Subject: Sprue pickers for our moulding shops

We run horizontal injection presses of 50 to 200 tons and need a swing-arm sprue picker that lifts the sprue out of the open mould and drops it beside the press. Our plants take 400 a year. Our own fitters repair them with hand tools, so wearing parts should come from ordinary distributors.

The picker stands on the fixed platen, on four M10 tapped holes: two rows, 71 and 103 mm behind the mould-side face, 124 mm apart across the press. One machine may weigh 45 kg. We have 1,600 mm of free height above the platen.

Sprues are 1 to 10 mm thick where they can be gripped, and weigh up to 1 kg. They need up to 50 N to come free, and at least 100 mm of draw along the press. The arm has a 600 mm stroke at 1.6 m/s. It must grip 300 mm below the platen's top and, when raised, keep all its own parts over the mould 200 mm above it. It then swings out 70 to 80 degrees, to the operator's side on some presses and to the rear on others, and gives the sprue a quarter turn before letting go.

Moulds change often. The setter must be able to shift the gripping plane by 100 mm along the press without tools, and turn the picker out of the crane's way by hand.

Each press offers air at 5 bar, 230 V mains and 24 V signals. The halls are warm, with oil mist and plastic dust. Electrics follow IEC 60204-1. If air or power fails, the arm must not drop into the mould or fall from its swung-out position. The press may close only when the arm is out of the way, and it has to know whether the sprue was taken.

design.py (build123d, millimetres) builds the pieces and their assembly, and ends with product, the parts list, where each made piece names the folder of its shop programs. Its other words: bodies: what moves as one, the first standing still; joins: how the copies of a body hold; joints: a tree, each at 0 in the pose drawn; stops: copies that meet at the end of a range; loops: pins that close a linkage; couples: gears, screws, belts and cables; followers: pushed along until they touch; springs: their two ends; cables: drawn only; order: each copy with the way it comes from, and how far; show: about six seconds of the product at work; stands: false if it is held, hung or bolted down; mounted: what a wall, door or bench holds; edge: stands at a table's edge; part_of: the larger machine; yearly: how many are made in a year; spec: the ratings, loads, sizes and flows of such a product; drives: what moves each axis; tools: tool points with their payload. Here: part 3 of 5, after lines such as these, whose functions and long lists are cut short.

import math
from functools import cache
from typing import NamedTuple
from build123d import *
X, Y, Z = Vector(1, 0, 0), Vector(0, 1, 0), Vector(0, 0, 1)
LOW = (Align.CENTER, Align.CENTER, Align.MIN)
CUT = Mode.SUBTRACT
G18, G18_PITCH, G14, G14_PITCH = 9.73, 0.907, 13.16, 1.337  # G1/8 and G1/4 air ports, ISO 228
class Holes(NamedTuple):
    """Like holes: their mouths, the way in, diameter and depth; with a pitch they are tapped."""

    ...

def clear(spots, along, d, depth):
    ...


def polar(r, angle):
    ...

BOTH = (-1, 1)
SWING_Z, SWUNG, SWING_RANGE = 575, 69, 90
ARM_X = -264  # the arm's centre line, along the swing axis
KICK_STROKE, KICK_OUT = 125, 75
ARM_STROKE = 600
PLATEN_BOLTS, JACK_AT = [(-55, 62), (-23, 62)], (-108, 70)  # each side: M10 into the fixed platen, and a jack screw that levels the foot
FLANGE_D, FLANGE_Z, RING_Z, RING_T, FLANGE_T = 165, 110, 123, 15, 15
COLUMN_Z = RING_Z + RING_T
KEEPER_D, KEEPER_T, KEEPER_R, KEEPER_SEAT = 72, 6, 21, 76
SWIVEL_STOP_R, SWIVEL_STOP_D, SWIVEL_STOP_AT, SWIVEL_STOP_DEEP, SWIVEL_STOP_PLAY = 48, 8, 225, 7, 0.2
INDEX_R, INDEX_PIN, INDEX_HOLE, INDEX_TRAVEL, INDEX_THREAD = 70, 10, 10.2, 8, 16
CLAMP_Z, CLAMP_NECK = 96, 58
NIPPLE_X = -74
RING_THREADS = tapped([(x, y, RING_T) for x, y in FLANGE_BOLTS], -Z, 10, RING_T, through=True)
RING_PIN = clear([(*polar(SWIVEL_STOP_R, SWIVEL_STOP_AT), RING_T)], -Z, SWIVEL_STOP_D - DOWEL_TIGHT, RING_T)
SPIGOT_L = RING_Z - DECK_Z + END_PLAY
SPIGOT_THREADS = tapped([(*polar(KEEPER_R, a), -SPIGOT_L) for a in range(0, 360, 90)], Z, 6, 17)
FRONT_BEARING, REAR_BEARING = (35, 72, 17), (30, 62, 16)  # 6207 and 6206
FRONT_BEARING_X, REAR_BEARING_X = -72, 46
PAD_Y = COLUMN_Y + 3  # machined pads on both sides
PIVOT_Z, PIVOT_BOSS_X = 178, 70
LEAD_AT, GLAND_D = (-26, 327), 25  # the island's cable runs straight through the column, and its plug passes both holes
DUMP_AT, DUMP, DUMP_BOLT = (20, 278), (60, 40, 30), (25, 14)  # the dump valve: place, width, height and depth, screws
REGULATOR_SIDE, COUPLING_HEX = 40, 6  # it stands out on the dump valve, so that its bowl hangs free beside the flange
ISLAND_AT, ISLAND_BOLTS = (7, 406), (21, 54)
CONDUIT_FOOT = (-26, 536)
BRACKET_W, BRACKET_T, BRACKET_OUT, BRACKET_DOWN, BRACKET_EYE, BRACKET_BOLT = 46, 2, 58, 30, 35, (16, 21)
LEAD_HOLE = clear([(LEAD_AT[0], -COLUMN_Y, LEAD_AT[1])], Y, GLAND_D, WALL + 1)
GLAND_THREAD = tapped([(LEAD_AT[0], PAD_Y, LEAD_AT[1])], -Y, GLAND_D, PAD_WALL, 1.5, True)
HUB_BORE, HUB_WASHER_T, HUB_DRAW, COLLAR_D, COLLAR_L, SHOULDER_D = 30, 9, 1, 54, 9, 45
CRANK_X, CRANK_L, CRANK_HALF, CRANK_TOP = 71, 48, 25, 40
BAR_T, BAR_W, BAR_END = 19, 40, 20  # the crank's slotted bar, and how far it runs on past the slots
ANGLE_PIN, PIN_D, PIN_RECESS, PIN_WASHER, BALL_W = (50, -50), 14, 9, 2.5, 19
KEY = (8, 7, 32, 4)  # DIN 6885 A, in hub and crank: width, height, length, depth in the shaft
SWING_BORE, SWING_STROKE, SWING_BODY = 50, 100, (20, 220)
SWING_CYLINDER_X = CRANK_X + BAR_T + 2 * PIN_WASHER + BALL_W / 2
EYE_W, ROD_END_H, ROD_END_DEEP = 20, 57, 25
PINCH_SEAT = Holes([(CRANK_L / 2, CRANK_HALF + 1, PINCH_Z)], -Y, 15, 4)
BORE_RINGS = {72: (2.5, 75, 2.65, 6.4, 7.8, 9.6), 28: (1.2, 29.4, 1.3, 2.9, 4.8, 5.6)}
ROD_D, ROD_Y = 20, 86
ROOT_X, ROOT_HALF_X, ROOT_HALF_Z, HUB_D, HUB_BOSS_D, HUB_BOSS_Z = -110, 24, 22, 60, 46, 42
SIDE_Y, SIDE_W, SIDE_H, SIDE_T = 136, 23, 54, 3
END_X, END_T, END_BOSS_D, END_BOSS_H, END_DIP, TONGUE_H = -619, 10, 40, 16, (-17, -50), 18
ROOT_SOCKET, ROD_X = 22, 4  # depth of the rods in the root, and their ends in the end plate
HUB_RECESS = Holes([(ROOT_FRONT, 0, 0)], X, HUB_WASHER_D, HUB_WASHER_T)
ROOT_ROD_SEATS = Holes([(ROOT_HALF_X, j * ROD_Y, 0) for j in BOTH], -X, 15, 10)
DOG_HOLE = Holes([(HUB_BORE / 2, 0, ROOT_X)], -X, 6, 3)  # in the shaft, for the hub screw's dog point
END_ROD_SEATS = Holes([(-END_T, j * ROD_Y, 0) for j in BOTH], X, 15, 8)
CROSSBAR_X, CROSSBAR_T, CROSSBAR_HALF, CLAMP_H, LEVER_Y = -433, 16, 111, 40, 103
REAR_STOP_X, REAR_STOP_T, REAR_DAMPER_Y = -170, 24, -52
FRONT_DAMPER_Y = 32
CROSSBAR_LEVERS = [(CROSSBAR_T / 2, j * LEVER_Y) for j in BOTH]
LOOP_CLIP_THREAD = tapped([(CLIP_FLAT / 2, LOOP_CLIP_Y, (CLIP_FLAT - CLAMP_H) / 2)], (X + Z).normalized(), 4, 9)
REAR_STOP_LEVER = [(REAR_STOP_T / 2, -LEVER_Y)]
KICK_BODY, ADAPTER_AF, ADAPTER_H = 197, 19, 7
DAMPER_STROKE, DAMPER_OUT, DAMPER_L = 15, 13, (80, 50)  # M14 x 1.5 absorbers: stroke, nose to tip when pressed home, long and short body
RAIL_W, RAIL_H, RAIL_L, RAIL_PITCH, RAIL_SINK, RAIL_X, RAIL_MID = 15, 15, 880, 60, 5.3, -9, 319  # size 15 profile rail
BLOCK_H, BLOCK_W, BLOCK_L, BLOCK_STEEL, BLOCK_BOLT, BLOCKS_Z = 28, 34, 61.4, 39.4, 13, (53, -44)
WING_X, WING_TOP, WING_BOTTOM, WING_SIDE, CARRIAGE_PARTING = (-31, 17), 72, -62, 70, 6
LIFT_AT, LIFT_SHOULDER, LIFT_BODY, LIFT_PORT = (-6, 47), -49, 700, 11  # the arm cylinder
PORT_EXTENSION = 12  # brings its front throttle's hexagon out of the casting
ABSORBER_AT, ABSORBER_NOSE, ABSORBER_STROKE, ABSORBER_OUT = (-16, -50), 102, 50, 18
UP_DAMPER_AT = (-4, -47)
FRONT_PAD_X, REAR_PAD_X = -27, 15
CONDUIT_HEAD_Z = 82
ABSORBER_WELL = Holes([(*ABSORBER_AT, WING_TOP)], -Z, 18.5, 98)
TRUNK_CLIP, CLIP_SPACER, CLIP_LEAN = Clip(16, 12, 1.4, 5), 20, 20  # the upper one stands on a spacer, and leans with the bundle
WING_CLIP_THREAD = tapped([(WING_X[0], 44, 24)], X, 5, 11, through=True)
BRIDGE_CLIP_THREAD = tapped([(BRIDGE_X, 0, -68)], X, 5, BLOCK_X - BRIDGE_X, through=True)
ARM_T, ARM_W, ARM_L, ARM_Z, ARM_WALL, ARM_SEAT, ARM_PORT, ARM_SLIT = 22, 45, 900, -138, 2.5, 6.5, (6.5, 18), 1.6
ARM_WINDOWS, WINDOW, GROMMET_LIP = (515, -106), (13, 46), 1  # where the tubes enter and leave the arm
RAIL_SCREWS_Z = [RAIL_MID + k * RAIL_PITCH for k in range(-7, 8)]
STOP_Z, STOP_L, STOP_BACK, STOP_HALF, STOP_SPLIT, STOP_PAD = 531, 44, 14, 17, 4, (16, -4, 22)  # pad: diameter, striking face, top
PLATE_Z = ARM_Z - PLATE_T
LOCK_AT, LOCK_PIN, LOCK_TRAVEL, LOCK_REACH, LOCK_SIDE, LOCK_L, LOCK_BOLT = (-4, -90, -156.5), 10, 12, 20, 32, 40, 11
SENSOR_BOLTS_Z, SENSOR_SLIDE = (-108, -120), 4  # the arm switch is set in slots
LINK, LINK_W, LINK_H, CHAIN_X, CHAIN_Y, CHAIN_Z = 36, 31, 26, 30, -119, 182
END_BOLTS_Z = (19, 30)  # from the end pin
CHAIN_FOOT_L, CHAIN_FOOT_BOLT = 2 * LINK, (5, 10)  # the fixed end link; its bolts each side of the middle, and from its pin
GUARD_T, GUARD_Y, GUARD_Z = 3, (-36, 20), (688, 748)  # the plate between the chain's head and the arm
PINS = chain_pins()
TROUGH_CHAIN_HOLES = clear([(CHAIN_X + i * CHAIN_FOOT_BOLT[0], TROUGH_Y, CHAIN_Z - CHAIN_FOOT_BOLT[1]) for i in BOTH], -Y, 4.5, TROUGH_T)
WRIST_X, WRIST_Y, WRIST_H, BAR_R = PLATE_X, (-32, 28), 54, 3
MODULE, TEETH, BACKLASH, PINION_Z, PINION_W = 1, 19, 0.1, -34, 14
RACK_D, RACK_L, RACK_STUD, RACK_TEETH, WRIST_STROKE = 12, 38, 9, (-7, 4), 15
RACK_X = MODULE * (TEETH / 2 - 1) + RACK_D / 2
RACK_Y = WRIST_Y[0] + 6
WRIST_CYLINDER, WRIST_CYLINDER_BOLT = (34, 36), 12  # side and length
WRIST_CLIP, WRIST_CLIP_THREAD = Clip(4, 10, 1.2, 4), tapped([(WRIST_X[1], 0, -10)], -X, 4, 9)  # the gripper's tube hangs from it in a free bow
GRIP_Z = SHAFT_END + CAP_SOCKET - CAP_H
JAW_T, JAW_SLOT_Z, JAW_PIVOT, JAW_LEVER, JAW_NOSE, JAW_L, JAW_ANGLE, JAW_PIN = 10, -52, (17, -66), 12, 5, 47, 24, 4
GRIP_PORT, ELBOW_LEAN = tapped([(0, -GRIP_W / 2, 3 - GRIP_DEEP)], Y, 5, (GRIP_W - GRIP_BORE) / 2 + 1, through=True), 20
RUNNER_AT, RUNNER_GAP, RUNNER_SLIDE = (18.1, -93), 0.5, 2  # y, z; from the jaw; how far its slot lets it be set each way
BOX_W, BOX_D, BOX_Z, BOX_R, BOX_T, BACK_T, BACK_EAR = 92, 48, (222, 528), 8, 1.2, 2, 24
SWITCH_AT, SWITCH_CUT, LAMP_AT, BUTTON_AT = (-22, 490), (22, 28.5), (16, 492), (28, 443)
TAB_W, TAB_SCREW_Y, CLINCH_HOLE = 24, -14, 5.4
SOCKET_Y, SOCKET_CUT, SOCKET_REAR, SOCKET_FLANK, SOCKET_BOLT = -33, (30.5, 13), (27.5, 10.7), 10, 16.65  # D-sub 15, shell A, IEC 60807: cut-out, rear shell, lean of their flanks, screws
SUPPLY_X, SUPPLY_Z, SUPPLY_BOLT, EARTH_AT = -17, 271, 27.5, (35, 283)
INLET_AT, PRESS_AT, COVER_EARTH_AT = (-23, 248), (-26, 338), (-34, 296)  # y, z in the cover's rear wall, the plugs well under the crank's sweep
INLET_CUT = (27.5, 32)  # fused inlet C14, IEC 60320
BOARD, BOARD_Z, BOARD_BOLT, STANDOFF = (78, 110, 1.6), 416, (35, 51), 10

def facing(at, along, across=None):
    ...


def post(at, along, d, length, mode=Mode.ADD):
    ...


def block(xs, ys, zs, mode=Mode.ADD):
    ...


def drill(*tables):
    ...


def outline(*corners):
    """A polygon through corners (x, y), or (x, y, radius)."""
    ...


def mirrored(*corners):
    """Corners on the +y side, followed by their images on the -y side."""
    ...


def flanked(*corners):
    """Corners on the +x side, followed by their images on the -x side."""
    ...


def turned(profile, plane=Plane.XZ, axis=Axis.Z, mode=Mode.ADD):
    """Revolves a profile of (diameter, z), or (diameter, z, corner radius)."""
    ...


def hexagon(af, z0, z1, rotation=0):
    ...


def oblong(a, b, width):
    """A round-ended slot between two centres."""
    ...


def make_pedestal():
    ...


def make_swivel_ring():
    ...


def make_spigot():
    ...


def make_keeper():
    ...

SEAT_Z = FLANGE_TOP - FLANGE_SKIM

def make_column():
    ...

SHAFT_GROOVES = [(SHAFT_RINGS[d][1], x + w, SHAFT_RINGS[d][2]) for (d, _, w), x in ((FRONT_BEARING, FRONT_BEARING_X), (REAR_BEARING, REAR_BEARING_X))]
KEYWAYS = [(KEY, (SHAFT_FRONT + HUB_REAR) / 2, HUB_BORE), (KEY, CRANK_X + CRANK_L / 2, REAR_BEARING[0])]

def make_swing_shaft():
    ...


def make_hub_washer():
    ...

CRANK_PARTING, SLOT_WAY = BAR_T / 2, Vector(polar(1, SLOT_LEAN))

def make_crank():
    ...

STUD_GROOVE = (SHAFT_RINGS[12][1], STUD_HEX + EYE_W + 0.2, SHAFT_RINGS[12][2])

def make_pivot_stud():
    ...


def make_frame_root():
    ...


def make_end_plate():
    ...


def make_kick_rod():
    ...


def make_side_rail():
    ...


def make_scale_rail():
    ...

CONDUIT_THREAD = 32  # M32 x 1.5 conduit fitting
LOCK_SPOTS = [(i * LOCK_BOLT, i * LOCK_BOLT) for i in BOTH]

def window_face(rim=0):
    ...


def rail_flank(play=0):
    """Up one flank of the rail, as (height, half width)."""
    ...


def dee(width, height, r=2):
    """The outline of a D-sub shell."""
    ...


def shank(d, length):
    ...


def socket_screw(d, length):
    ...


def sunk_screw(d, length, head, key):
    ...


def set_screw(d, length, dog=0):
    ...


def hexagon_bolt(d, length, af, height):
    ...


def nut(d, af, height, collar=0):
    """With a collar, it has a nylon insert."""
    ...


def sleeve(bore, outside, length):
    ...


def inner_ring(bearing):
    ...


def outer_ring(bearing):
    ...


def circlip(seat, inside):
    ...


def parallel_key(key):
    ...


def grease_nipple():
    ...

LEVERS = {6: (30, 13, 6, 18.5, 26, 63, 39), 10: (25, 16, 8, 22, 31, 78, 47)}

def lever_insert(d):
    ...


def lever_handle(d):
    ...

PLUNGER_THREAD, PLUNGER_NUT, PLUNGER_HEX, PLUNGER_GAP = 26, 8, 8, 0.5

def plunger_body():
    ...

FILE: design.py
def plunger_pin():
    end, knob, d = -PLUNGER_THREAD - INDEX_TRAVEL, PLUNGER_HEX + 0.3, INDEX_PIN - 0.03
    with BuildPart() as pin:
        turned([(0, end), (d - 1.6, end), (d, end + 0.8), (d, -20), (12.8, -20), (12.8, -17), (d, -17), (d, knob), (19, knob), (19, knob + 10, 4), (31, knob + 18, 2), (31, knob + 29, 6), (0, knob + 29)])
    return pin.part


# ================================================================ bought: cylinders, absorbers, fittings
class AirCylinder(NamedTuple):
    """A round cylinder: the shoulder of its nose on z = 0, the rod toward +z, the ports toward +y."""

    bore: float
    stroke: float
    length: float
    tube: float
    cap_d: float
    cap: float
    nose: tuple  # diameter, length
    rod: float
    reach: float  # from the shoulder to the rod's thread, drawn in
    thread: tuple  # diameter, pitch, length
    port: tuple = (G18, G18_PITCH, 6.5)  # thread, pitch, depth
    flat: float = 0  # milled off the caps at the ports
    centre: float = 0  # a shallow recess in the rear cap

    @property
    def ports(self):
        return [(0, self.cap_d / 2 - self.flat, z) for z in (-self.cap / 2, self.cap / 2 - self.length)]

    def force(self, pulling=False):
        return round(BAR / 10 * math.pi / 4 * (self.bore**2 - pulling * self.rod**2))


BAR = 5  # working pressure
SWING_CYLINDER = AirCylinder(SWING_BORE, SWING_STROKE, SWING_BODY[1] - SWING_BODY[0], 52, 54, 28, (32, 14), 16, 66, (PIN_D, 1.5, 26), (G14, G14_PITCH, 9))
KICK_CYLINDER = AirCylinder(20, KICK_STROKE, KICK_BODY, 26, 29, 17, (22, CROSSBAR_T), 8, 28, (8, 1.25, 20))
LIFT_CYLINDER = AirCylinder(25, ARM_STROKE, LIFT_BODY, 29, 31, 2 * LIFT_PORT, (22, 22), 10, 24, (10, 1.25, 22), flat=1.5, centre=8)


@cache
def cylinder_body(c, eye=0):
    rear = -c.length
    with BuildPart() as body:
        turned([(0, rear), (c.cap_d - 2, rear), (c.cap_d, rear + 1), (c.cap_d, rear + c.cap), (c.tube, rear + c.cap + 2), (c.tube, -c.cap - 2), (c.cap_d, -c.cap), (c.cap_d, -0.5), (c.cap_d - 1, 0), (c.nose[0], 0), (c.nose[0], c.nose[1] - 1), (c.nose[0] - 2, c.nose[1]), (0, c.nose[1])])
        if eye:
            extrude(Plane.YZ * outline(*flanked((12, rear + 1), (12, rear - eye - 12, 11))), EYE_W / 2, both=True)
            post((-EYE_W, 0, rear - eye), X, 12, 2 * EYE_W, CUT)
        if c.flat:
            for _, y, z in c.ports:
                block((-c.cap_d, c.cap_d), (y, c.cap_d), (z - c.cap / 2, z + c.cap / 2), CUT)
        if c.centre:
            post((0, 0, rear), Z, c.centre, 1, CUT)
        post((0, 0, -c.cap), -Z, c.bore, c.length - 2 * c.cap, CUT)
        post((0, 0, -c.cap), Z, c.rod + 0.1, c.cap + c.nose[1], CUT)
        drill(Holes(c.ports, -Y, c.port[0], c.port[2]))
    return body.part


@cache
def cylinder_rod(c):
    low, top, end = c.cap - c.length, -c.cap - c.stroke, c.reach + c.thread[2]
    with BuildPart() as rod:
        turned([(0, low), (c.bore - 0.1, low), (c.bore - 0.1, top), (c.rod, top), (c.rod, c.reach), (c.thread[0], c.reach), (c.thread[0], end - 0.7), (c.thread[0] - 1.4, end), (0, end)])
    return rod.part

def rod_end_body():
    """The ball's centre at the origin, its bore along x."""
    with BuildPart() as body:
        turned([(0, -ROD_END_H), (20, -ROD_END_H), (20, -28), (13.5, -16), (0, -16)])
        hexagon(22, -ROD_END_H, 8 - ROD_END_H, 30)
        post((-6.75, 0, 0), X, 34, 13.5)
        Sphere(12.75, mode=CUT)
        post((0, 0, -ROD_END_H), Z, PIN_D, ROD_END_DEEP, CUT)
    return body.part


def rod_end_ball():
    with BuildPart() as ball:
        Sphere(12.7)
        Box(BALL_W, 30, 30, mode=Mode.INTERSECT)
        post((-BALL_W, 0, 0), X, PIN_D, 2 * BALL_W, CUT)
    return ball.part


LOCK_CHAMBER, LOCK_PISTON, LOCK_KNOB, LOCK_BEVEL = (-30, -10), 8, -LOCK_L - 6, 9  # along the pin, from the cylinder's face
LOCK_PORT = Holes([(-LOCK_SIDE / 2, 0, -7)], X, 5, 5)
LOCK_TAPS = Holes([(x, -z, 0) for x, z in LOCK_SPOTS], -Z, 4, 10)
WRIST_PORTS = Holes([(WRIST_CYLINDER[0] / 2, 0, z) for z in (-6, 6 - WRIST_CYLINDER[1])], -X, 5, 5)
WRIST_CHAMBER, WRIST_ROD = (-29, -8), RACK_Y - WRIST_Y[0]


def square_body(side, length, chamber, rod, groove_at=5):
    """The extruded body of a short cylinder, with its sensor grooves; its face on z = 0."""
    extrude(outline(*mirrored((side / 2, side / 2, 3), (-side / 2, side / 2, 3))), -length)
    drill(clear([(i * groove_at, j * (side / 2 - 1.5), 0) for i in BOTH for j in BOTH], -Z, 4, length))
    post((0, 0, chamber[0]), Z, 20, chamber[1] - chamber[0], CUT)
    post((0, 0, 0), -Z, rod + 0.1, -chamber[0], CUT)


def lock_body():
    with BuildPart() as body:
        square_body(LOCK_SIDE, LOCK_L, LOCK_CHAMBER, LOCK_PIN)
        post((0, 0, 0), -Z, 6.1, LOCK_L, CUT)
        drill(LOCK_PORT, LOCK_TAPS)
    return body.part


def lock_pin():
    """Bevelled underneath like a latch, so that the rising foot plate pushes it back."""
    top, low, r = LOCK_CHAMBER[1], LOCK_CHAMBER[1] - LOCK_PISTON, LOCK_PIN / 2
    with BuildPart() as pin:
        turned([(0, LOCK_KNOB - 8), (6, LOCK_KNOB - 8), (6, low), (19.9, low), (19.9, top), (LOCK_PIN, top), (LOCK_PIN, LOCK_REACH), (0, LOCK_REACH)])
        extrude(Plane.YZ * outline((r - LOCK_BEVEL, LOCK_REACH), (r, LOCK_REACH - LOCK_BEVEL), (LOCK_PIN, LOCK_REACH)), LOCK_PIN, both=True, mode=CUT)
    return pin.part


def lock_knob():
    with BuildPart() as knob:
        turned([(6, 0), (11, 0), (11, -9, 8), (25, -17, 1), (25, -20, 1), (0, -20), (0, -8), (6, -8)])
    return knob.part


def wrist_cylinder_body():
    with BuildPart() as body:
        square_body(*WRIST_CYLINDER, WRIST_CHAMBER, 8)
        drill(WRIST_PORTS, clear([(i * WRIST_CYLINDER_BOLT, i * WRIST_CYLINDER_BOLT, 0) for i in BOTH], -Z, 4.5, WRIST_CYLINDER[1]))
    return body.part


def wrist_cylinder_rod():
    low, top = WRIST_CHAMBER[0], WRIST_CHAMBER[1] - WRIST_STROKE
    with BuildPart() as rod:
        turned([(0, low), (19.9, low), (19.9, top), (8, top), (8, WRIST_ROD), (5, WRIST_ROD), (5, WRIST_ROD - RACK_STUD - 2), (0, WRIST_ROD - RACK_STUD - 2)])
    return rod.part


class Absorber(NamedTuple):
    """Its nose on z = 0, the plunger toward +z; out is the tip's height when it is pressed home."""

    d: float
    length: float
    threaded: float
    stroke: float
    out: float
    rod: float
    cap: tuple  # diameter, length


LONG_DAMPER, SHORT_DAMPER = (Absorber(14, length, length - 8, DAMPER_STROKE, DAMPER_OUT, 4, (12, 9)) for length in DAMPER_L)
ARM_ABSORBER = Absorber(20, ABSORBER_NOSE - WING_TOP + ABSORBER_WELL.depth, 62, ABSORBER_STROKE, ABSORBER_OUT, 6, (20, 15))
ABSORBER_NUT_Z = 84


@cache
def absorber_body(a):
    plain = a.d - 2
    with BuildPart() as body:
        turned([(0, -a.length), (plain - 1, -a.length), (plain, 0.5 - a.length), (plain, -a.threaded - 1), (a.d, -a.threaded), (a.d, -1), (plain, 0), (0, 0)])
        post((0, 0, -8), -Z, a.rod + 3, a.stroke + 6, CUT)
        post((0, 0, 0), -Z, a.rod + 0.06, 9, CUT)
    return body.part


@cache
def absorber_rod(a):
    """Drawn out."""
    with BuildPart() as rod:
        turned([(0, -14), (a.rod + 2.9, -14), (a.rod + 2.9, -8), (a.rod, -8), (a.rod, a.stroke + a.out - 4), (0, a.stroke + a.out - 4)])
    return rod.part


@cache
def absorber_cap(a):
    tip, (d, length) = a.stroke + a.out, a.cap
    with BuildPart() as cap:
        turned([(a.rod, tip - length), (d, tip - length, 1), (d, tip, 1.5), (0, tip), (0, tip - 4), (a.rod, tip - 4)])
    return cap.part


THROTTLE_AXIS, THROTTLE_REACH = 17, 24


@cache
def throttle_stem(port=G18):
    with BuildPart() as stem:
        turned([*shank(port, round(0.6 * port)), (port, 1), (12, 1), (12, 9), (9, 9), (9, 24.5), (11, 24.5), (11, 26), (4, 26), (4, 30), (9, 30), (9, 34, 0.5), (0, 34)])
        hexagon(round(port + 3.5), 0, 5)
        hexagon(8, 26, 28)
    return stem.part


@cache
def throttle_body(tube):
    with BuildPart() as body:
        post((0, 0, 9), Z, 16, 15.5)
        post((0, 0, THROTTLE_AXIS), X, tube + 6, THROTTLE_REACH - 2.5)
        post((0, 0, THROTTLE_AXIS), X, tube + 4, THROTTLE_REACH)
        post((0, 0, 9), Z, 9, 16, CUT)
        post((THROTTLE_REACH, 0, THROTTLE_AXIS), -X, tube + 0.2, 15, CUT)
    return body.part


def port_extension():
    with BuildPart() as body:
        turned([*shank(G18, 6), (0, 0)])
        hexagon(14, 0, PORT_EXTENSION)
        Hole(2.5)
        post((0, 0, PORT_EXTENSION), -Z, G18, 8, CUT)
    return body.part


# push-in elbows by tube: thread, its length, hexagon's width and height, body, height of the tube's axis, reach
ELBOWS = {4: (5, 4, 8, 4, 10.5, 12, 18.5), 10: (G14, 7, 16, 5.5, 18, 16.5, 27)}


@cache
def elbow_stud(tube):
    d, length, af, height = ELBOWS[tube][:4]
    with BuildPart() as stud:
        turned([*shank(d, length), (d, height + 2), (0, height + 2)])
        hexagon(af, 0, height)
        Hole(d / 4)
    return stud.part


@cache
def elbow_body(tube):
    d, _, _, height, outside, axis, reach = ELBOWS[tube]
    with BuildPart() as body:
        turned([(0, height), (outside, height), (outside, axis + outside / 2, outside / 3), (0, axis + outside / 2)])
        post((0, 0, axis), X, outside - 0.5, reach - 2.2)
        post((0, 0, axis), X, tube + 4, reach)
        post((0, 0, height), Z, d, 2, CUT)
        post((reach, 0, axis), -X, tube + 0.2, reach - 4, CUT)
    return body.part


@cache
def small_throttle_stem():
    """M5; it takes the place of an elbow for 4 mm tube."""
    with BuildPart() as stem:
        turned([*shank(5, 4), (6, 0), (6, 17), (8, 17), (8, 18), (3, 18), (3, 23), (6, 23), (6, 27, 0.5), (0, 27)])
        hexagon(8, 0, 4)
        hexagon(7, 18, 20)
    return stem.part


@cache
def small_throttle_body():
    axis, reach = ELBOWS[4][5:]
    with BuildPart() as body:
        post((0, 0, 4), Z, 10, 13)
        post((0, 0, axis), X, 9, reach)
        post((0, 0, 4), Z, 6, 13, CUT)
        post((reach, 0, axis), -X, 4.2, 13, CUT)
    return body.part


FITTING_H = 24


@cache
def hose_fitting():
    """Straight push-in fitting, G1/4 for 10 mm tube."""
    with BuildPart() as body:
        turned([*shank(G14, 7), (16.8, 0), (16.8, FITTING_H - 3, 1), (14, FITTING_H - 3), (14, FITTING_H), (0, FITTING_H)])
        hexagon(17, 0, 5.5)
        Hole(3.75)
        post((0, 0, FITTING_H), -Z, 10.2, 21, CUT)
    return body.part


@cache
def strap(tube, lump, width, head=0):
    """Drawn round a cylinder's tube and what lies on it, toward +y."""
    at, lean = (tube + lump) / 2, math.degrees(math.asin((tube - lump) / (tube + lump)))
    with BuildPart() as band:
        if head:
            with PolarLocations((tube + head) / 2, 1, 180 - lean):
                Box(head, head, width + 2)
        for grow, mode in ((1, Mode.ADD), (0, CUT)):
            low, high = polar(tube / 2 + grow, lean), polar(lump / 2 + grow, lean)
            with BuildSketch() as loop:
                with BuildLine():
                    ThreePointArc(low, (0, -tube / 2 - grow), (-low[0], low[1]))
                    ThreePointArc((high[0], at + high[1]), (0, at + lump / 2 + grow), (-high[0], at + high[1]))
                    for i in BOTH:
                        Line((i * low[0], low[1]), (i * high[0], at + high[1]))
                make_face()
            extrude(loop.sketch, width / 2, both=True, mode=mode)
    return band.part


@cache
def bundle_tie(bundle):
    """Drawn round a bundle of tubes, its head toward +x."""
    with BuildPart() as band:
        Cylinder(bundle / 2 + 1.2, 4.8)
        block((0, bundle / 2 + 5), (-3, 3), (-3.5, 3.5))
        Hole(bundle / 2)
    return band.part


@cache
def p_clip(clip):
    """Its screw on the z axis, its bundle along y."""
    (x, _, z), end = clip.eye, clip.width / 2
    with BuildPart() as band:
        with BuildSketch(Plane.XZ):
            add(outline((x, 0), (end, 0), (end, clip.legs), (x, clip.legs)))
            with Locations((x, z)):
                Circle(clip.d / 2 + clip.t)
                Circle(clip.d / 2, mode=CUT)
            add(outline((x, clip.t), (end, clip.t), (end, clip.legs - clip.t), (x, clip.legs - clip.t)), mode=CUT)
        extrude(amount=clip.width / 2, both=True)
        fillet(band.edges().filter_by(Axis.Z).group_by(Axis.X)[-1], 0.4 * clip.width)
        post((0, 0, 0), Z, clip.screw + 0.4, clip.legs, CUT)
    return band.part


REED_D, REED_L = 7, 24


@cache
def reed_switch():
    with BuildPart() as switch:
        Cylinder(REED_D / 2, REED_L)
        fillet(switch.edges().filter_by(GeomType.CIRCLE), 1)
    return switch.part


UP_SENSOR = (18, -136, -102)  # side, sensing face, top


def up_sensor():
    """Origin on the lock bracket's inner face."""
    side, low, top = UP_SENSOR
    with BuildPart() as sensor:
        block((-side / 2, side / 2), (0, side), (low, top))
        fillet(sensor.edges().filter_by(Axis.Z), 1)
        drill(Holes([(0, 0, z) for z in SENSOR_BOLTS_Z], Y, 3, 6))
    return sensor.part


GRIP_SENSOR_L, CONNECTOR_L = 25, 56


def lead_connector():
    """An M8 plug in its socket."""
    with BuildPart() as body:
        turned([(3.2, 0), (6, 0), (9, 10), (9, 20), (10, 20), (10, CONNECTOR_L - 20), (9, CONNECTOR_L - 20), (9, CONNECTOR_L - 10), (6, CONNECTOR_L), (3.2, CONNECTOR_L)])
    return body.part


# the valve island, the dump valve and the filter regulator: origin on the column's pad, z out of it, x along x, y down
ISLAND, VALVE, VALVE_PITCH, OUTLET_X, OUTLET_TOP = (58, 122, 20), (60, 15, 27), 16, 9.5, 62
VALVES = {"swing": 8, "lock": 4, "grip": 4, "wrist": 4, "kick": 6, "arm": 8}  # stations from the bottom up, each with its tube; the lock's only taps the supply
ONE_OUTLET, SOLENOIDS = ("lock", "grip"), [name for name in VALVES if name != "lock"]  # where a valve has two coils, they share one housing
VALVE_AT = {name: (k - 2.5) * VALVE_PITCH for k, name in enumerate(VALVES)}
ISLAND_INLET = Holes([(-ISLAND[0] / 2, 17, 10)], X, G14, 9)
BLEED_AT = [(-23, -VALVE_AT[name], ISLAND[2] + VALVE[2]) for name in ("swing", "grip", "arm")]  # the buttons that let the air out from behind the check valves
ISLAND_PLUG, ISLAND_CABLE = 23, 9  # height of its angled plug's outlet; 19 cores of 0.25 mm2
PLUG_WAY = Vector(LEAD_AT[0] - ISLAND_AT[0], ISLAND_AT[1] - ISLAND_BOLTS[1] - LEAD_AT[1]).normalized()  # toward the gland
PLUG_KNEE = Vector(0, ISLAND_BOLTS[1], ISLAND[2] + ISLAND_PLUG)
COIL_X = (VALVE[0] / 2 + 10, VALVE[0] / 2 + 34)


def valve_manifold():
    with BuildPart() as manifold:
        Box(*ISLAND, align=LOW)
        chamfer(manifold.edges().filter_by(Axis.Y), 1)
        for name, tube in VALVES.items():
            with Locations((0, -VALVE_AT[name], ISLAND[2])):
                Box(*VALVE, align=LOW)
            for i in BOTH[: 1 if name in ONE_OUTLET else 2]:
                post((i * OUTLET_X, -VALVE_AT[name], ISLAND[2] + VALVE[2]), Z, tube + 5, OUTLET_TOP - ISLAND[2] - VALVE[2])
                post((i * OUTLET_X, -VALVE_AT[name], OUTLET_TOP), -Z, tube + 0.2, 13, CUT)
        for at in BLEED_AT:
            post(at, Z, 10, 5)
            post(at, Z, 5, 9)
        post((0, ISLAND_BOLTS[1], ISLAND[2]), Z, 12, ISLAND_PLUG + 7)
        post(PLUG_KNEE, PLUG_WAY, ISLAND_CABLE + 2, 12)
        drill(ISLAND_INLET, clear([(i * ISLAND_BOLTS[0], j * ISLAND_BOLTS[1], 0) for i in BOTH for j in BOTH], Z, 5.5, ISLAND[2]))
    return manifold.part


@cache
def valve_coil():
    with BuildPart() as coil:
        block((VALVE[0] / 2, COIL_X[0]), (-7, 7), (ISLAND[2] + 3, ISLAND[2] + 24))
        block(COIL_X, (-7.5, 7.5), (ISLAND[2] + 1, ISLAND[2] + 26))
        fillet(coil.edges().filter_by(Axis.X), 1.5)
        block((COIL_X[0] + 6, COIL_X[1] - 6), (-5, 5), (ISLAND[2] + 26, ISLAND[2] + 34))
    return coil.part


DUMP_INLET, DUMP_OUTLET = Holes([(0, 0, DUMP[2])], -Z, G14, 9), Holes([(-DUMP[0] / 2, 0, DUMP[2] / 2)], X, G14, 9)
DUMP_EXHAUST, DUMP_TAP = Holes([(12, DUMP[1] / 2, DUMP[2] / 2)], -Y, G14, 9), Holes([(12, -DUMP[1] / 2, DUMP[2] / 2)], Y, G18, 8)
DUMP_COIL_X, DUMP_COIL_H, PRESSURE_SWITCH_H = -12, 26, 30


def dump_valve():
    with BuildPart() as body:
        Box(*DUMP, align=LOW)
        fillet(body.edges().filter_by(Axis.Z), 2)
        drill(DUMP_INLET, DUMP_OUTLET, DUMP_EXHAUST, DUMP_TAP, clear([(i * DUMP_BOLT[0], -i * DUMP_BOLT[1], 0) for i in BOTH], Z, 4.5, DUMP[2]))
    return body.part


def dump_coil():
    with BuildPart() as coil:
        block((DUMP_COIL_X - 11, DUMP_COIL_X + 11), (-DUMP[1] / 2, -DUMP[1] / 2 - DUMP_COIL_H), (2, DUMP[2] - 2))
        fillet(coil.edges().filter_by(Axis.Y), 2)
    return coil.part


def silencer():
    with BuildPart() as body:
        turned([*shank(G14, 7), (14, 0), (14, 5), (10, 22, 2), (0, 22)])
        hexagon(16, 0, 5)
    return body.part


def pressure_switch():
    with BuildPart() as switch:
        turned([*shank(G18, 7), (13, 0), (13, 7), (16, 7), (16, PRESSURE_SWITCH_H, 3), (0, PRESSURE_SWITCH_H)])
        hexagon(14, 0, 7)
    return switch.part


def double_nipple():
    with BuildPart() as nipple:
        turned([*shank(G14, 8), *((d, COUPLING_HEX - z) for d, z in reversed(shank(G14, 8)))])
        hexagon(17, 0, COUPLING_HEX)
        Hole(4)
    return nipple.part


REGULATOR_PORTS = [Holes([(0, 0, 0)], Z, G14, 9), Holes([(0, 0, REGULATOR_SIDE)], -Z, G14, 9)]  # out, in
GAUGE_PORT = Holes([(REGULATOR_SIDE / 2, 0, REGULATOR_SIDE / 2)], -X, G18, 10.5)
REGULATOR_NECKS = [Holes([(0, j * REGULATOR_SIDE / 2, REGULATOR_SIDE / 2)], -j * Y, 22, 6) for j in BOTH]
ALONG_BOWL = Plane((0, 0, REGULATOR_SIDE / 2)), Axis((0, 0, REGULATOR_SIDE / 2), Y)


def regulator_body():
    with BuildPart() as body:
        Box(REGULATOR_SIDE, REGULATOR_SIDE, REGULATOR_SIDE, align=LOW)
        fillet(body.edges().filter_by(Axis.Z), 2)
        drill(*REGULATOR_PORTS, GAUGE_PORT, *REGULATOR_NECKS)
    return body.part


def regulator_bowl():
    with BuildPart() as bowl:
        turned([(0, 15), (22, 15), (22, 20), (36, 20), (36, 30), (32, 30), (30, 76, 12), (10, 78), (10, 88), (0, 88)], *ALONG_BOWL)
        turned([(0, 22), (27, 22), (26, 73, 10), (0, 74)], *ALONG_BOWL, CUT)
    return bowl.part


def regulator_knob():
    with BuildPart() as knob:
        turned([(0, -15), (22, -15), (22, -20), (30, -20), (30, -30), (25, -31), (28, -33), (26, -54, 3), (0, -54)], *ALONG_BOWL)
    return knob.part


def gauge_stem():
    with BuildPart() as stem:
        turned([*shank(G18, 8), (0, 0)])
        block((-7, 7), (-7, 7), (0, 8))
    return stem.part


def gauge_case():
    with BuildPart() as case:
        turned([(0, 8), (39, 8, 2), (39, 34), (36, 34), (36, 31), (0, 31)])
        block((-0.6, 0.6), (-15, 4), (31, 32))
    return case.part


def gauge_dial():
    with BuildPart() as dial:
        post((0, 0, 31), Z, 36, 0.5)
        block((-0.6, 0.6), (-15, 4), (31, 32), CUT)
    return dial.part


# ================================================================ bought: guides and drag chain
def rail_section(play=0):
    return outline(*mirrored((play, RAIL_W / 2 + play), *((-h, w) for h, w in rail_flank(play))))


def profile_rail():
    """Its foot on x = 0, its top toward -x."""
    spots = [(-RAIL_H, 0, z - RAIL_MID) for z in RAIL_SCREWS_Z]
    with BuildPart() as rail:
        extrude(rail_section(), RAIL_L / 2, both=True)
        drill(clear(spots, X, 4.5, RAIL_H), Holes(spots, X, 7.5, RAIL_SINK))
    return rail.part


BLOCK_GAP, CAP_PEGS = 4.3, [(-17, j * 12) for j in BOTH]
BLOCK_TAPS = Holes([(-BLOCK_H, j * BLOCK_BOLT, k * BLOCK_BOLT) for j in BOTH for k in BOTH], X, 4, 5)


@cache
def rail_block():
    with BuildPart() as body:
        block((-BLOCK_H, -BLOCK_GAP), (-BLOCK_W / 2, BLOCK_W / 2), (-BLOCK_STEEL / 2, BLOCK_STEEL / 2))
        chamfer(body.edges().filter_by(Axis.Z).group_by(Axis.X)[0], 0.5)
        extrude(rail_section(0.1), BLOCK_L, both=True, mode=CUT)
        drill(BLOCK_TAPS, *(Holes([(x, y, k * BLOCK_STEEL / 2) for x, y in CAP_PEGS], -k * Z, 3, 4) for k in BOTH))
    return body.part


@cache
def block_cap():
    top = BLOCK_L / 2
    with BuildPart() as cap:
        block((1.2 - BLOCK_H, -BLOCK_GAP), (0.5 - BLOCK_W / 2, BLOCK_W / 2 - 0.5), (BLOCK_STEEL / 2, top))
        chamfer(cap.edges().filter_by(Axis.Z).group_by(Axis.X)[0], 2)
        extrude(rail_section(0.1), BLOCK_L, both=True, mode=CUT)
        for at in CAP_PEGS:
            post((*at, BLOCK_STEEL / 2), -Z, 3, 3.5)
        drill(Holes([(-21.5, 0, top)], -Z, 4, 4))
    return cap.part


def block_nipple():
    with BuildPart() as nipple:
        turned([(0, -4), (4, -4), (4, 2), (3.4, 2), (3.4, 3), (4.8, 4, 0.5), (3.4, 6), (0, 6)])
        hexagon(5, 0, 2)
    return nipple.part


PLATE, COVER, STUD = 2, 1.5, 5  # of a chain link
CHEEK, DISC = LINK_W / 2 - PLATE, LINK_H / 2 - COVER - 0.2


def link_sides(start, eye, stud):
    """The side plates, from z = start; the link bends toward +y."""
    end = LINK - LINK_H / 2 - 0.2
    for i in BOTH:
        block((i * CHEEK, i * LINK_W / 2), (-LINK_H / 2, LINK_H / 2), (start, end if stud else LINK))
        block((i * (CHEEK - 0.2 - PLATE), i * CHEEK), (-LINK_H / 2, LINK_H / 2), (LINK_H / 2 if eye else start, end if stud else LINK))
        if eye:
            post((i * CHEEK, 0, 0), i * X, LINK_H, PLATE)
            post((i * CHEEK, 0, 0), i * X, STUD + 0.1, PLATE, CUT)
        if stud:
            block((i * (CHEEK - 0.2 - PLATE), i * (CHEEK - 0.2)), (-DISC, DISC), (end, LINK))
            post((i * (CHEEK - 0.2), 0, LINK), -i * X, 2 * DISC, PLATE)
            post((i * (CHEEK - 0.2), 0, LINK), i * X, STUD, PLATE)
    block((0.2 - CHEEK, CHEEK - 0.2), (-LINK_H / 2, COVER - LINK_H / 2), (start + 0.2, LINK - 0.2))


@cache
def chain_link():
    with BuildPart() as link:
        link_sides(0, True, True)
        block((0.2 - CHEEK, CHEEK - 0.2), (LINK_H / 2 - COVER, LINK_H / 2), (7, LINK - 7))
    return link.part


def chain_foot():
    with BuildPart() as link:
        link_sides(LINK - CHAIN_FOOT_L, False, True)
        drill(clear([(i * CHAIN_FOOT_BOLT[0], -LINK_H / 2, LINK - CHAIN_FOOT_BOLT[1]) for i in BOTH], Y, TROUGH_CHAIN_HOLES.d, COVER))
    return link.part


def chain_head():
    side = ARM_T / 2 + GUARD_T - CHAIN_X
    with BuildPart() as link:
        link_sides(0, True, False)
        block((0.2 - CHEEK, CHEEK - 0.2), (LINK_H / 2 - COVER, LINK_H / 2), (7, LINK))
        block((side, -CHEEK), (-LINK_H / 2, LINK_H / 2), (LINK_H / 2, LINK))
        drill(clear([(side, 0, z) for z in END_BOLTS_Z], X, 4.5, 6), clear([(LINK_W / 2, 0, z) for z in END_BOLTS_Z], -X, 8, 6))
    return link.part


# ================================================================ bought: electrics
CONDUIT_D, CONDUIT_SEAT, CONDUIT_TOP = 28.5, 24, 50


@cache
def conduit_fitting():
    with BuildPart() as body:
        extrude(outline(*mirrored((21, 21, 4), (-21, 21, 4))), 26)
        turned([(0, -11), (CONDUIT_THREAD, -11), (CONDUIT_THREAD, 1), (40, 1), (40, 38, 2), (35, 40), (33, CONDUIT_TOP), (0, CONDUIT_TOP)])
        Hole(13.5)
        post((0, 0, CONDUIT_SEAT), Z, CONDUIT_D + 0.3, CONDUIT_TOP, CUT)
    return body.part


def cable_gland():
    """In two halves, which close round a cable that has its plugs on."""
    with BuildPart() as gland:
        turned([(0, -10), (GLAND_D, -10), (GLAND_D, 1), (26, 1), (26, 16, 3), (0, 16)])
        hexagon(30, 0, 8)
        Hole(ISLAND_CABLE / 2 + 0.1)
    return gland.part


INLET_BACK, INLET_TAB = 24, 8
INLET_PINS = {"live": (-7, 3), "neutral": (7, 3), "earth": (0, 7)}


def mains_inlet():
    """Its flange on z = 0, outside the box; the fuse's drawer lies under the pins."""
    with BuildPart() as inlet:
        extrude(outline(*mirrored((15.5, 18, 2), (-15.5, 18, 2))), 3)
        with BuildSketch():
            RectangleRounded(INLET_CUT[0] - 0.4, INLET_CUT[1] - 0.4, 2.3)
        extrude(amount=-INLET_BACK)
        extrude(Plane.XY.offset(3) * outline(*flanked((12.3, -3.3), (12.3, 8.3), (7.3, 13.3))), -16.5, mode=CUT)
        with BuildSketch(Plane.XY.offset(3)), Locations((0, -10.2)):
            Rectangle(24, 8)
            Rectangle(23, 7, mode=CUT)
        extrude(amount=-1.5, mode=CUT)
        for x, y in INLET_PINS.values():
            block((x - 1, x + 1), (y - 2, y + 2), (-14, 1.5))
            block((x - 0.4, x + 0.4), (y - 3.15, y + 3.15), (-INLET_BACK - INLET_TAB, -INLET_BACK))
        for i in BOTH:
            extrude(Plane.XZ * outline((i * (INLET_CUT[0] / 2 - 0.5), -BOX_T), (i * (INLET_CUT[0] / 2 + 0.6), -BOX_T), (i * (INLET_CUT[0] / 2 - 0.5), -8)), 4, both=True)
    return inlet.part


SUPPLY = (78, 51, 28)


def power_supply():
    """Its terminals toward +x."""
    end = SUPPLY[0] / 2
    with BuildPart() as supply:
        Box(*SUPPLY, align=LOW)
        block((end - 14, end), (-26, 26), (12, 30), CUT)
        for k in range(6):
            block((end - 13, end - 2), ((k - 2.5) * 7.62 - 0.5, (k - 2.5) * 7.62 + 0.5), (12, 19))
        with Locations((-7, 0, SUPPLY[2])), GridLocations(9, 10, 6, 4):
            Hole(2.5, 1)
        drill(Holes([(i * SUPPLY_BOLT, 0, 0) for i in BOTH], Z, 3, 3))
    return supply.part


def rocker_switch():
    with BuildPart() as switch:
        extrude(outline(*mirrored((12.5, 15.5, 1), (-12.5, 15.5, 1))), 2.2)
        block((-10.9, 10.9), (-14.15, 14.15), (-17, 0))
        extrude(Plane.YZ * outline((-12, 2), (12, 2), (12, 6), (0, 3.5), (-12, 2.8)), 9.5, both=True)
        for j in BOTH:
            extrude(Plane.YZ * outline((j * 14, -BOX_T), (j * 14.7, -BOX_T), (j * 14, -8)), 4, both=True)
            for y in (0, -10):
                block((j * 5.1, j * 5.9), (y - 3.15, y + 3.15), (-26, -17))
    return switch.part


@cache
def clinch_nut():
    with BuildPart() as body:
        turned([(4, -0.9), (CLINCH_HOLE, -0.9), (CLINCH_HOLE, 0), (7.9, 0), (7.9, 2), (4, 2)])
    return body.part


def lamp_bezel():
    with BuildPart() as lamp:
        turned([(0, -18), (8, -18), (8, 0), (10, 0), (10, 1.5, 0.5), (5, 1.5), (5, 0), (0, 0)])
    return lamp.part


def lamp_lens():
    with BuildPart() as lens:
        turned([(0, 0), (5, 0), (5, 2.5, 1), (0, 2.5)])
    return lens.part


def push_button():
    with BuildPart() as button:
        turned([(0, -18), (10, -18), (10, -12), (12, -12), (12, 0), (14, 0), (14, 2, 0.5), (12, 2), (12, 6, 0.5), (9, 6), (9, 9, 1), (0, 9)])
    return button.part


POST_L, SOCKET_NOSE, SOCKET_DEEP = 6, (24.6, 8), 9
SOCKET_POSTS = Holes([(i * SOCKET_BOLT, 0, 0) for i in BOTH], Z, 3, 1 + 2 * POST_L)


def pendant_socket():
    """Its flange on z = 0, outside the box; the plug comes from +z."""
    with BuildPart() as socket:
        extrude(outline(*mirrored((19.6, 6.25, 1), (-19.6, 6.25, 1))), 1)
        extrude(dee(*SOCKET_NOSE), 1 + POST_L)
        extrude(dee(*SOCKET_REAR), -SOCKET_DEEP)
        for at in SOCKET_POSTS.spots:
            post(at, Z, 5.5, 1 + 1.5 * POST_L)
        drill(SOCKET_POSTS)
    return socket.part


JACK_THREAD = Holes(SOCKET_POSTS.spots, -Z, 3, 5)


def press_socket():
    """Its flange under z = 0, inside the box; its shell stands out through the wall."""
    with BuildPart() as socket:
        extrude(outline(*mirrored((19.6, 6.25, 1), (-19.6, 6.25, 1))), -1)
        extrude(dee(26.2, 9.4, 2.5), POST_L)
        extrude(dee(25.2, 8.4), POST_L, mode=CUT)
        extrude(dee(*SOCKET_REAR), -SOCKET_DEEP)
        with Locations(*[((k - 7) * 1.37, 1.42 * (-1) ** k, 0) for k in range(15)]):
            Cylinder(0.5, POST_L - 1, align=LOW)
        for at in JACK_THREAD.spots:
            post(at, -Z, 5.5, JACK_THREAD.depth)
        drill(JACK_THREAD)
    return socket.part


@cache
def jack_post():
    with BuildPart() as body:
        turned([*shank(3, 6), (0, 0)])
        hexagon(4.75, 0, 5, 30)
        post((0, 0, 5), -Z, 3, 4, CUT)
    return body.part


PLUG_FACE, PLUG_SHOULDER, PLUG_L = 2, 30, 50


def pendant_plug():
    with BuildPart() as plug:
        extrude(Plane.XZ * outline(*flanked((21, PLUG_FACE), (21, PLUG_SHOULDER), (12, PLUG_SHOULDER), (7, PLUG_L - 8, 4), (5, PLUG_L, 1))), 8, both=True)
        extrude(dee(*SOCKET_NOSE), 1 + POST_L, mode=CUT)
        drill(SOCKET_POSTS._replace(d=5.7, depth=1 + 1.5 * POST_L), SOCKET_POSTS._replace(d=3.2, depth=PLUG_SHOULDER))
    return plug.part


def plug_screw():
    with BuildPart() as screw:
        turned([*shank(3, PLUG_SHOULDER - POST_L), (6.5, 0), (6.5, 16, 1), (0, 16)])
    return screw.part


def grommet():
    with BuildPart() as ring:
        turned([(19, -BACK_T - 2), (30, -BACK_T - 2, 1), (30, -BACK_T), (LEAD_HOLE.d, -BACK_T), (LEAD_HOLE.d, 0), (30, 0), (30, 2, 1), (19, 2)])
    return ring.part


@cache
def oval_grommet():
    """Its outer lip lies on x = 0."""
    with BuildPart() as ring:
        extrude(Plane.YZ * window_face(), -ARM_WALL)
        for x in (0, -ARM_WALL - GROMMET_LIP):
            extrude(Plane.YZ.offset(x) * window_face(GROMMET_LIP), GROMMET_LIP)
        extrude(Plane.YZ * window_face(-GROMMET_LIP), ARM_T, both=True, mode=CUT)
    return ring.part


@cache
def ring_terminal():
    with BuildPart() as terminal:
        extrude(oblong((0, 0), (4, 0), 8.5), 0.8)
        post((7.8, 0, 2.5), X, 4.9, 10.5)
        post((0, 0, 0), Z, 4.3, 1, CUT)
        post((10, 0, 2.5), X, 2.4, 10, CUT)
    return terminal.part


# ================================================================ places
WORLD = Pos()
FRAME = Pos(0, 0, SWING_Z) * Rot(SWUNG, 0, 0)
SHAFT = FRAME * facing((0, 0, 0), X, Z)
KEY_SEATS = [SHAFT * facing((key[3] - d / 2, 0, z), -X, Z) for key, z, d in KEYWAYS]
CRANK = FRAME * Pos(CRANK_X, 0, 0)
ROOT = FRAME * Pos(ROOT_X, 0, 0)
END = FRAME * Pos(END_X, 0, 0)
SIDES = [END * Pos(0, -SIDE_Y, 0), END * Pos(0, SIDE_Y, 0) * Rot(180, 0, 0)]
CROSSBAR = FRAME * Pos(CROSSBAR_X, 0, 0)
REAR_STOP = FRAME * Pos(REAR_STOP_X, 0, 0)
CARRIAGE = FRAME * Pos(ARM_X, 0, 0)
RAIL = CARRIAGE * Pos(RAIL_X, 0, 0)
STOP = RAIL * Pos(0, 0, STOP_Z)
WRIST = CARRIAGE * Pos(0, 0, PLATE_Z)
GRIPPER = WRIST * Pos(0, 0, GRIP_Z)
JAWS = [GRIPPER * facing((0, j * JAW_PIVOT[0], JAW_PIVOT[1]), j * X, j * Y) * Rot(0, 0, JAW_ANGLE) for j in BOTH]
RING = Pos(0, 0, RING_Z)
PLUNGER = Pos(0, INDEX_R, RING_Z + PLUNGER_GAP + PLUNGER_THREAD)
SWIVEL_LEVER = facing((0, CLAMP_NECK / 2 + LEVERS[10][0], CLAMP_Z), Y, -Z)
LEVER_ANGLES = (200, 144)
LEVER_SEATS = [CROSSBAR * Pos(*at, CLAMP_H / 2) * Rot(0, 0, a) for at, a in zip(CROSSBAR_LEVERS, LEVER_ANGLES)] + [REAR_STOP * Pos(*REAR_STOP_LEVER[0], CLAMP_H / 2) * Rot(0, 0, 20)]

PIVOT = Vector(SWING_CYLINDER_X, 0, PIVOT_Z)
CRANK_PIN = FRAME * Pos(SWING_CYLINDER_X, *ANGLE_PIN)
ALONG_SLOT = Vector(0, SLOT_WAY.X, SLOT_WAY.Y)
SWING_LINE = CRANK_PIN.position - PIVOT
SWING_BARREL = facing(PIVOT, SWING_LINE, X) * Pos(0, 0, SWING_BODY[1])
ROD_END = facing(CRANK_PIN.position, SWING_LINE, X)
ROD_END_GRIP = 18.5  # thread in the rod end: so set, the piston is home with the arm upright
SWING_OUT = SWING_LINE.length - SWING_BODY[1] - SWING_CYLINDER.reach - SWING_CYLINDER.thread[2] - ROD_END_H + ROD_END_GRIP
KICK = CROSSBAR * facing((0, 0, 0), X, Y)
LIFT = CARRIAGE * facing((*LIFT_AT, LIFT_SHOULDER), -Z, -Y)
LOCK = CARRIAGE * facing(LOCK_AT, Y, X)
LOCK_BRACKET = CARRIAGE * Pos(*LOCK_AT[:2], WING_BOTTOM)
WRIST_DRIVE = WRIST * facing((RACK_X, WRIST_Y[0], PINION_Z), Y, X)
FRONT_DAMPER = CARRIAGE * facing((FRONT_PAD_X - KICK_OUT - DAMPER_OUT, FRONT_DAMPER_Y, 0), X)
REAR_DAMPER = CARRIAGE * facing((REAR_PAD_X + KICK_STROKE - KICK_OUT + DAMPER_OUT, REAR_DAMPER_Y, 0), -X)
UP_DAMPER = CARRIAGE * facing((*UP_DAMPER_AT, ARM_Z + DAMPER_OUT), -Z)
ABSORBER = CARRIAGE * Pos(*ABSORBER_AT, ABSORBER_NOSE)
DAMPER_RODS = [FRONT_DAMPER, UP_DAMPER * Pos(0, 0, -DAMPER_STROKE)]


def port(place, cylinder, end, angle):
    """A throttle in the front (0) or rear (1) port; at angle 0 its tube leaves toward the rod's end."""
    return place * facing(cylinder.ports[end], Y, Z) * Rot(0, 0, angle)


EXTENSION = port(LIFT, LIFT_CYLINDER, 0, 190)
SWING_TUBE_LEAN = 45  # the upper swing tube leaves rearward, and loops behind the crank and the coils with the pin in either slot
LARGE_THROTTLES = [port(SWING_BARREL, SWING_CYLINDER, 0, SWING_TUBE_LEAN), port(SWING_BARREL, SWING_CYLINDER, 1, 0), EXTENSION * Pos(0, 0, PORT_EXTENSION), port(LIFT, LIFT_CYLINDER, 1, 0)]
SMALL_THROTTLES = [port(KICK, KICK_CYLINDER, 0, 180), port(KICK, KICK_CYLINDER, 1, 0)]
WRIST_THROTTLES = [WRIST_DRIVE * facing(at, X, -Y) for at in WRIST_PORTS.spots]

SMALL_ELBOWS = [GRIPPER * facing(GRIP_PORT.spots[0], -Y, Z) * Rot(0, 0, -ELBOW_LEAN), LOCK * facing(LOCK_PORT.spots[0], -X, -Y)]
KICK_STRAP, BUNDLE_STRAP = KICK * Pos(0, 0, -129), KICK * Pos(0, 0, -66) * Rot(0, 0, 20)
REED_STRAPS = [SWING_BARREL * Pos(0, 0, z) * Rot(0, 0, -60) for z in (-50, -150)]
KICK_BAND = KICK * Pos(0, 0, (KICK_STROKE - KICK_BODY) / 2) * Rot(0, 0, -55)  # over the piston when it is right out, and the sprue is drawn clear
REEDS = [*(at * Pos(0, (SWING_CYLINDER.tube + REED_D) / 2, 0) for at in REED_STRAPS), KICK_BAND * Pos(0, (KICK_CYLINDER.tube + REED_D) / 2, 0)]
RUNNER_SWITCH = GRIPPER * facing((JAW_T / 2 + RUNNER_GAP, *RUNNER_AT), X)
LEAD_CONNECTOR = WRIST * facing((46, 20, -6), -Z)
CHAIN = [CARRIAGE * Pos(CHAIN_X, y, z) * Rot(-heading, 0, 0) for y, z, heading in PINS]
CHAIN_FOOT = CHAIN[0] * Pos(0, 0, -LINK)

BOX = Pos(0, -PAD_Y, 0)
RELAY_BOARD = BOX * facing((0, -STANDOFF, BOARD_Z), -Y, X)
POWER_SUPPLY = BOX * facing((SUPPLY_X, -BACK_T, SUPPLY_Z), -Y, Z)
EARTH = BOX * facing((EARTH_AT[0], 0, EARTH_AT[1]), -Y, -Z)
COVER_EARTH = BOX * facing((BOX_W / 2, *COVER_EARTH_AT), -X, Z)
MAINS_INLET, PRESS_SOCKET = BOX * facing((BOX_W / 2, *INLET_AT), X, Y), BOX * facing((BOX_W / 2 - BOX_T, *PRESS_AT), X, Z)
EARTH_TAGS = [stud * Pos(0, 0, t + 4 * k) * Rot(0, 0, a) for stud, t, angles in ((EARTH, BACK_T, (210, 180)), (COVER_EARTH, BOX_T, (180, 0))) for k, a in enumerate(angles)]
SWITCH, LAMP, BUTTON = (BOX * facing((x, -BOX_D, z), -Y, X) for x, z in (SWITCH_AT, LAMP_AT, BUTTON_AT))
PENDANT = BOX * facing((0, SOCKET_Y, BOX_Z[0]), -Z, X)
VALVE_ISLAND, DUMP_VALVE = (facing((x, PAD_Y, z), Y, X) for x, z in (ISLAND_AT, DUMP_AT))
PRESSURE_SWITCH = DUMP_VALVE * facing(DUMP_TAP.spots[0], -Y, X)
REGULATOR = DUMP_VALVE * Pos(0, 0, DUMP[2] + COUPLING_HEX)
GAUGE = REGULATOR * facing(GAUGE_PORT.spots[0], X, -Z)
AIR_INLET = REGULATOR * Pos(0, 0, REGULATOR_SIDE) * Rot(0, 0, 115)
HOSE_ENDS = [DUMP_VALVE * facing(DUMP_OUTLET.spots[0], -X), VALVE_ISLAND * facing(ISLAND_INLET.spots[0], -X)]
GLAND = facing(GLAND_THREAD.spots[0], Y, X)
CONDUIT_BRACKETS = [Pos(CONDUIT_FOOT[0], PAD_Y, CONDUIT_FOOT[1]), CARRIAGE * Pos(LIFT_AT[0], WING_SIDE, CONDUIT_HEAD_Z)]
CONDUIT_ENDS = [at * Pos(0, BRACKET_EYE, 0) for at in CONDUIT_BRACKETS]
FERRITE = facing((19, -93, 76), (-0.37, 0, 0.93))
TRUNK_CLIP_SEATS = [CARRIAGE * facing(WING_CLIP_THREAD.spots[0], -X, (0, *polar(1, 180 - CLIP_LEAN))) * Pos(0, 0, CLIP_SPACER), CARRIAGE * facing(BRIDGE_CLIP_THREAD.spots[0], -X, -Z)]
LOOP_CLIP_SEAT = CROSSBAR * facing(LOOP_CLIP_THREAD.spots[0], -LOOP_CLIP_THREAD.along, -Y)
WRIST_CLIP_SEAT = WRIST * facing(WRIST_CLIP_THREAD.spots[0], X, Y)
# The ways of the tubes on the carriage: down to its upper clip, round the front damper to the lower one, on to the chain, and in a hanging loop to the crossbar.
# A fourth entry is their direction there.
DOWN_TO_CLIP = [(-16, 102, 56, Vector(-11, -9, -14)), (-56, 70, 38)]
ROUND_DAMPER = [(-62, 52, -4), (-65, 40, -24, Vector(0, -3, -4)), (-58, 20, -48)]
ON_TO_CHAIN = [(-57, -28, -39), (-45, -75, 48, Vector(5, -5, 7)), (16, -112, 84, Vector(2, -1, 2))]
KICK_LOOP = [(-57, -38, -69, Vector(-1, -4, -4)), (-78, -48, -91, Vector(-8, 1, -3))]  # 195 long between its clips, which stand 50 to 165 apart
BRANCH_D = 10.6


def tie_on(point, head):
    """Square to a way, its head to that side."""
    along = point[3].normalized()
    return CARRIAGE * facing(point[:3], along, head - along * head.dot(along))


TRUNK_TIES = [tie_on(DOWN_TO_CLIP[0], Y), tie_on(ROUND_DAMPER[1], Y)]
BRANCH_TIES = [tie_on(point, Y) for point in ON_TO_CHAIN[1:]]
LOOP_TIE = tie_on(KICK_LOOP[1], -Y)


def heads(place, holes, rise=0):
    """Where the screws of a table of holes seat, so far above their mouths."""
    return [place * facing(Vector(spot) - holes.along * rise, -holes.along) for spot in holes.spots]


if __name__ == "__main__":
    assembly = Compound(children=[
        WORLD * make_pedestal(),  # Pedestal-1
        Pos(JACK_AT[0], -JACK_AT[1], 16) * socket_screw(10, 16),  # Jack screw-1
        RING * make_swivel_ring(),  # Swivel ring-1
        RING * make_spigot(),  # Spigot-1
        RING * Pos(0, 0, -SPIGOT_L - KEEPER_T) * make_keeper(),  # Keeper-1
        *[at * socket_screw(6, 20) for at in heads(RING, SPIGOT_THREADS, KEEPER_T)],  # Keeper screw
        heads(RING, RING_PIN, -20)[0] * sleeve(0, SWIVEL_STOP_D, 20),  # Swivel stop pin-1
        PLUNGER * plunger_body(),  # Index plunger-1
        PLUNGER * plunger_pin(),  # Index pin-1
        Pos(0, INDEX_R, COLUMN_Z) * nut(INDEX_THREAD, 24, PLUNGER_NUT),  # Index nut-1
        SWIVEL_LEVER * lever_insert(10),  # Swivel clamp-1
        SWIVEL_LEVER * lever_handle(10),  # Swivel lever-1
        WORLD * make_column(),  # Column-1
        *[at * socket_screw(10, 25) for at in heads(RING, RING_THREADS, SEAT_Z - COLUMN_Z)],  # Flange screw
        Pos(NIPPLE_X, 0, SEAT_Z) * grease_nipple(),  # Grease nipple-1
        SHAFT * make_swing_shaft(),  # Swing shaft-1
        SHAFT * Pos(0, 0, FRONT_BEARING_X) * inner_ring(FRONT_BEARING),  # Front bearing inner-1
        SHAFT * Pos(0, 0, FRONT_BEARING_X) * outer_ring(FRONT_BEARING),  # Front bearing outer-1
        SHAFT * Pos(0, 0, REAR_BEARING_X) * inner_ring(REAR_BEARING),  # Rear bearing inner-1
        SHAFT * Pos(0, 0, REAR_BEARING_X) * outer_ring(REAR_BEARING),  # Rear bearing outer-1
        SHAFT * Pos(0, 0, FRONT_BEARING_X - BORE_RINGS[72][0]) * circlip(72, True),  # Housing circlip-1
        SHAFT * Pos(0, 0, SHAFT_GROOVES[0][1]) * circlip(35, False),  # Front circlip-1
        SHAFT * Pos(0, 0, SHAFT_GROOVES[1][1]) * circlip(30, False),  # Rear circlip-1
        *[at * parallel_key(KEY) for at in KEY_SEATS],  # Key
        CRANK * make_crank(),  # Crank-1
        heads(CRANK, PINCH_SEAT, -PINCH_SEAT.depth)[0] * socket_screw(8, 40),  # Pinch screw-1
        CRANK * facing((PIN_RECESS, *ANGLE_PIN), -X, ALONG_SLOT) * hexagon_bolt(PIN_D, 55, 21, 8.8),  # Angle pin-1
        *[CRANK * facing((BAR_T + k * PIN_WASHER, *ANGLE_PIN), X) * sleeve(15, 28, PIN_WASHER) for k in (0, 1)],  # Angle washer
        CRANK_PIN * facing((BALL_W / 2, 0, 0), X) * nut(PIN_D, 21, 12.8, 4.2),  # Angle nut-1
        ROD_END * rod_end_ball(),  # Rod end ball-1
        ROD_END * rod_end_body(),  # Rod end-1
        ROD_END * Pos(0, 0, -ROD_END_H - 7) * nut(PIN_D, 21, 7),  # Rod end nut-1
        facing((PIVOT_BOSS_X, 0, PIVOT_Z), X) * make_pivot_stud(),  # Pivot stud-1
        facing((PIVOT_BOSS_X + STUD_GROOVE[1], 0, PIVOT_Z), X) * circlip(12, False),  # Pivot circlip-1
        SWING_BARREL * cylinder_body(SWING_CYLINDER, SWING_BODY[0]),  # Swing cylinder-1
        SWING_BARREL * Pos(0, 0, SWING_OUT) * cylinder_rod(SWING_CYLINDER),  # Swing piston-1
        *[at * reed_switch() for at in REEDS],  # Reed switch
        *[at * strap(SWING_CYLINDER.tube, REED_D, 8) for at in REED_STRAPS],  # Switch band
        ROOT * make_frame_root(),  # Frame root-1
        heads(ROOT, HUB_RECESS)[0] * make_hub_washer(),  # Hub washer-1
        heads(ROOT, HUB_RECESS)[0] * sunk_screw(12, 30, 26.9, 8),  # Shaft screw-1
        ROOT * Pos(0, 0, HUB_BORE / 2 - DOG_HOLE.depth + 25) * set_screw(8, 25, 5.5),  # Hub screw-1
        *[END * facing((ROD_X, j * ROD_Y, 0), X) * make_kick_rod() for j in BOTH],  # Kick rod
        *[at * socket_screw(8, 35) for at in heads(ROOT, ROOT_ROD_SEATS, -ROOT_ROD_SEATS.depth)],  # Root screw
        END * make_end_plate(),  # End plate-1
        *[at * socket_screw(8, 25) for at in heads(END, END_ROD_SEATS, -END_ROD_SEATS.depth)],  # End screw
        SIDES[0] * make_scale_rail(),  # Scale rail-1
        SIDES[1] * make_side_rail(),  # Side rail-1
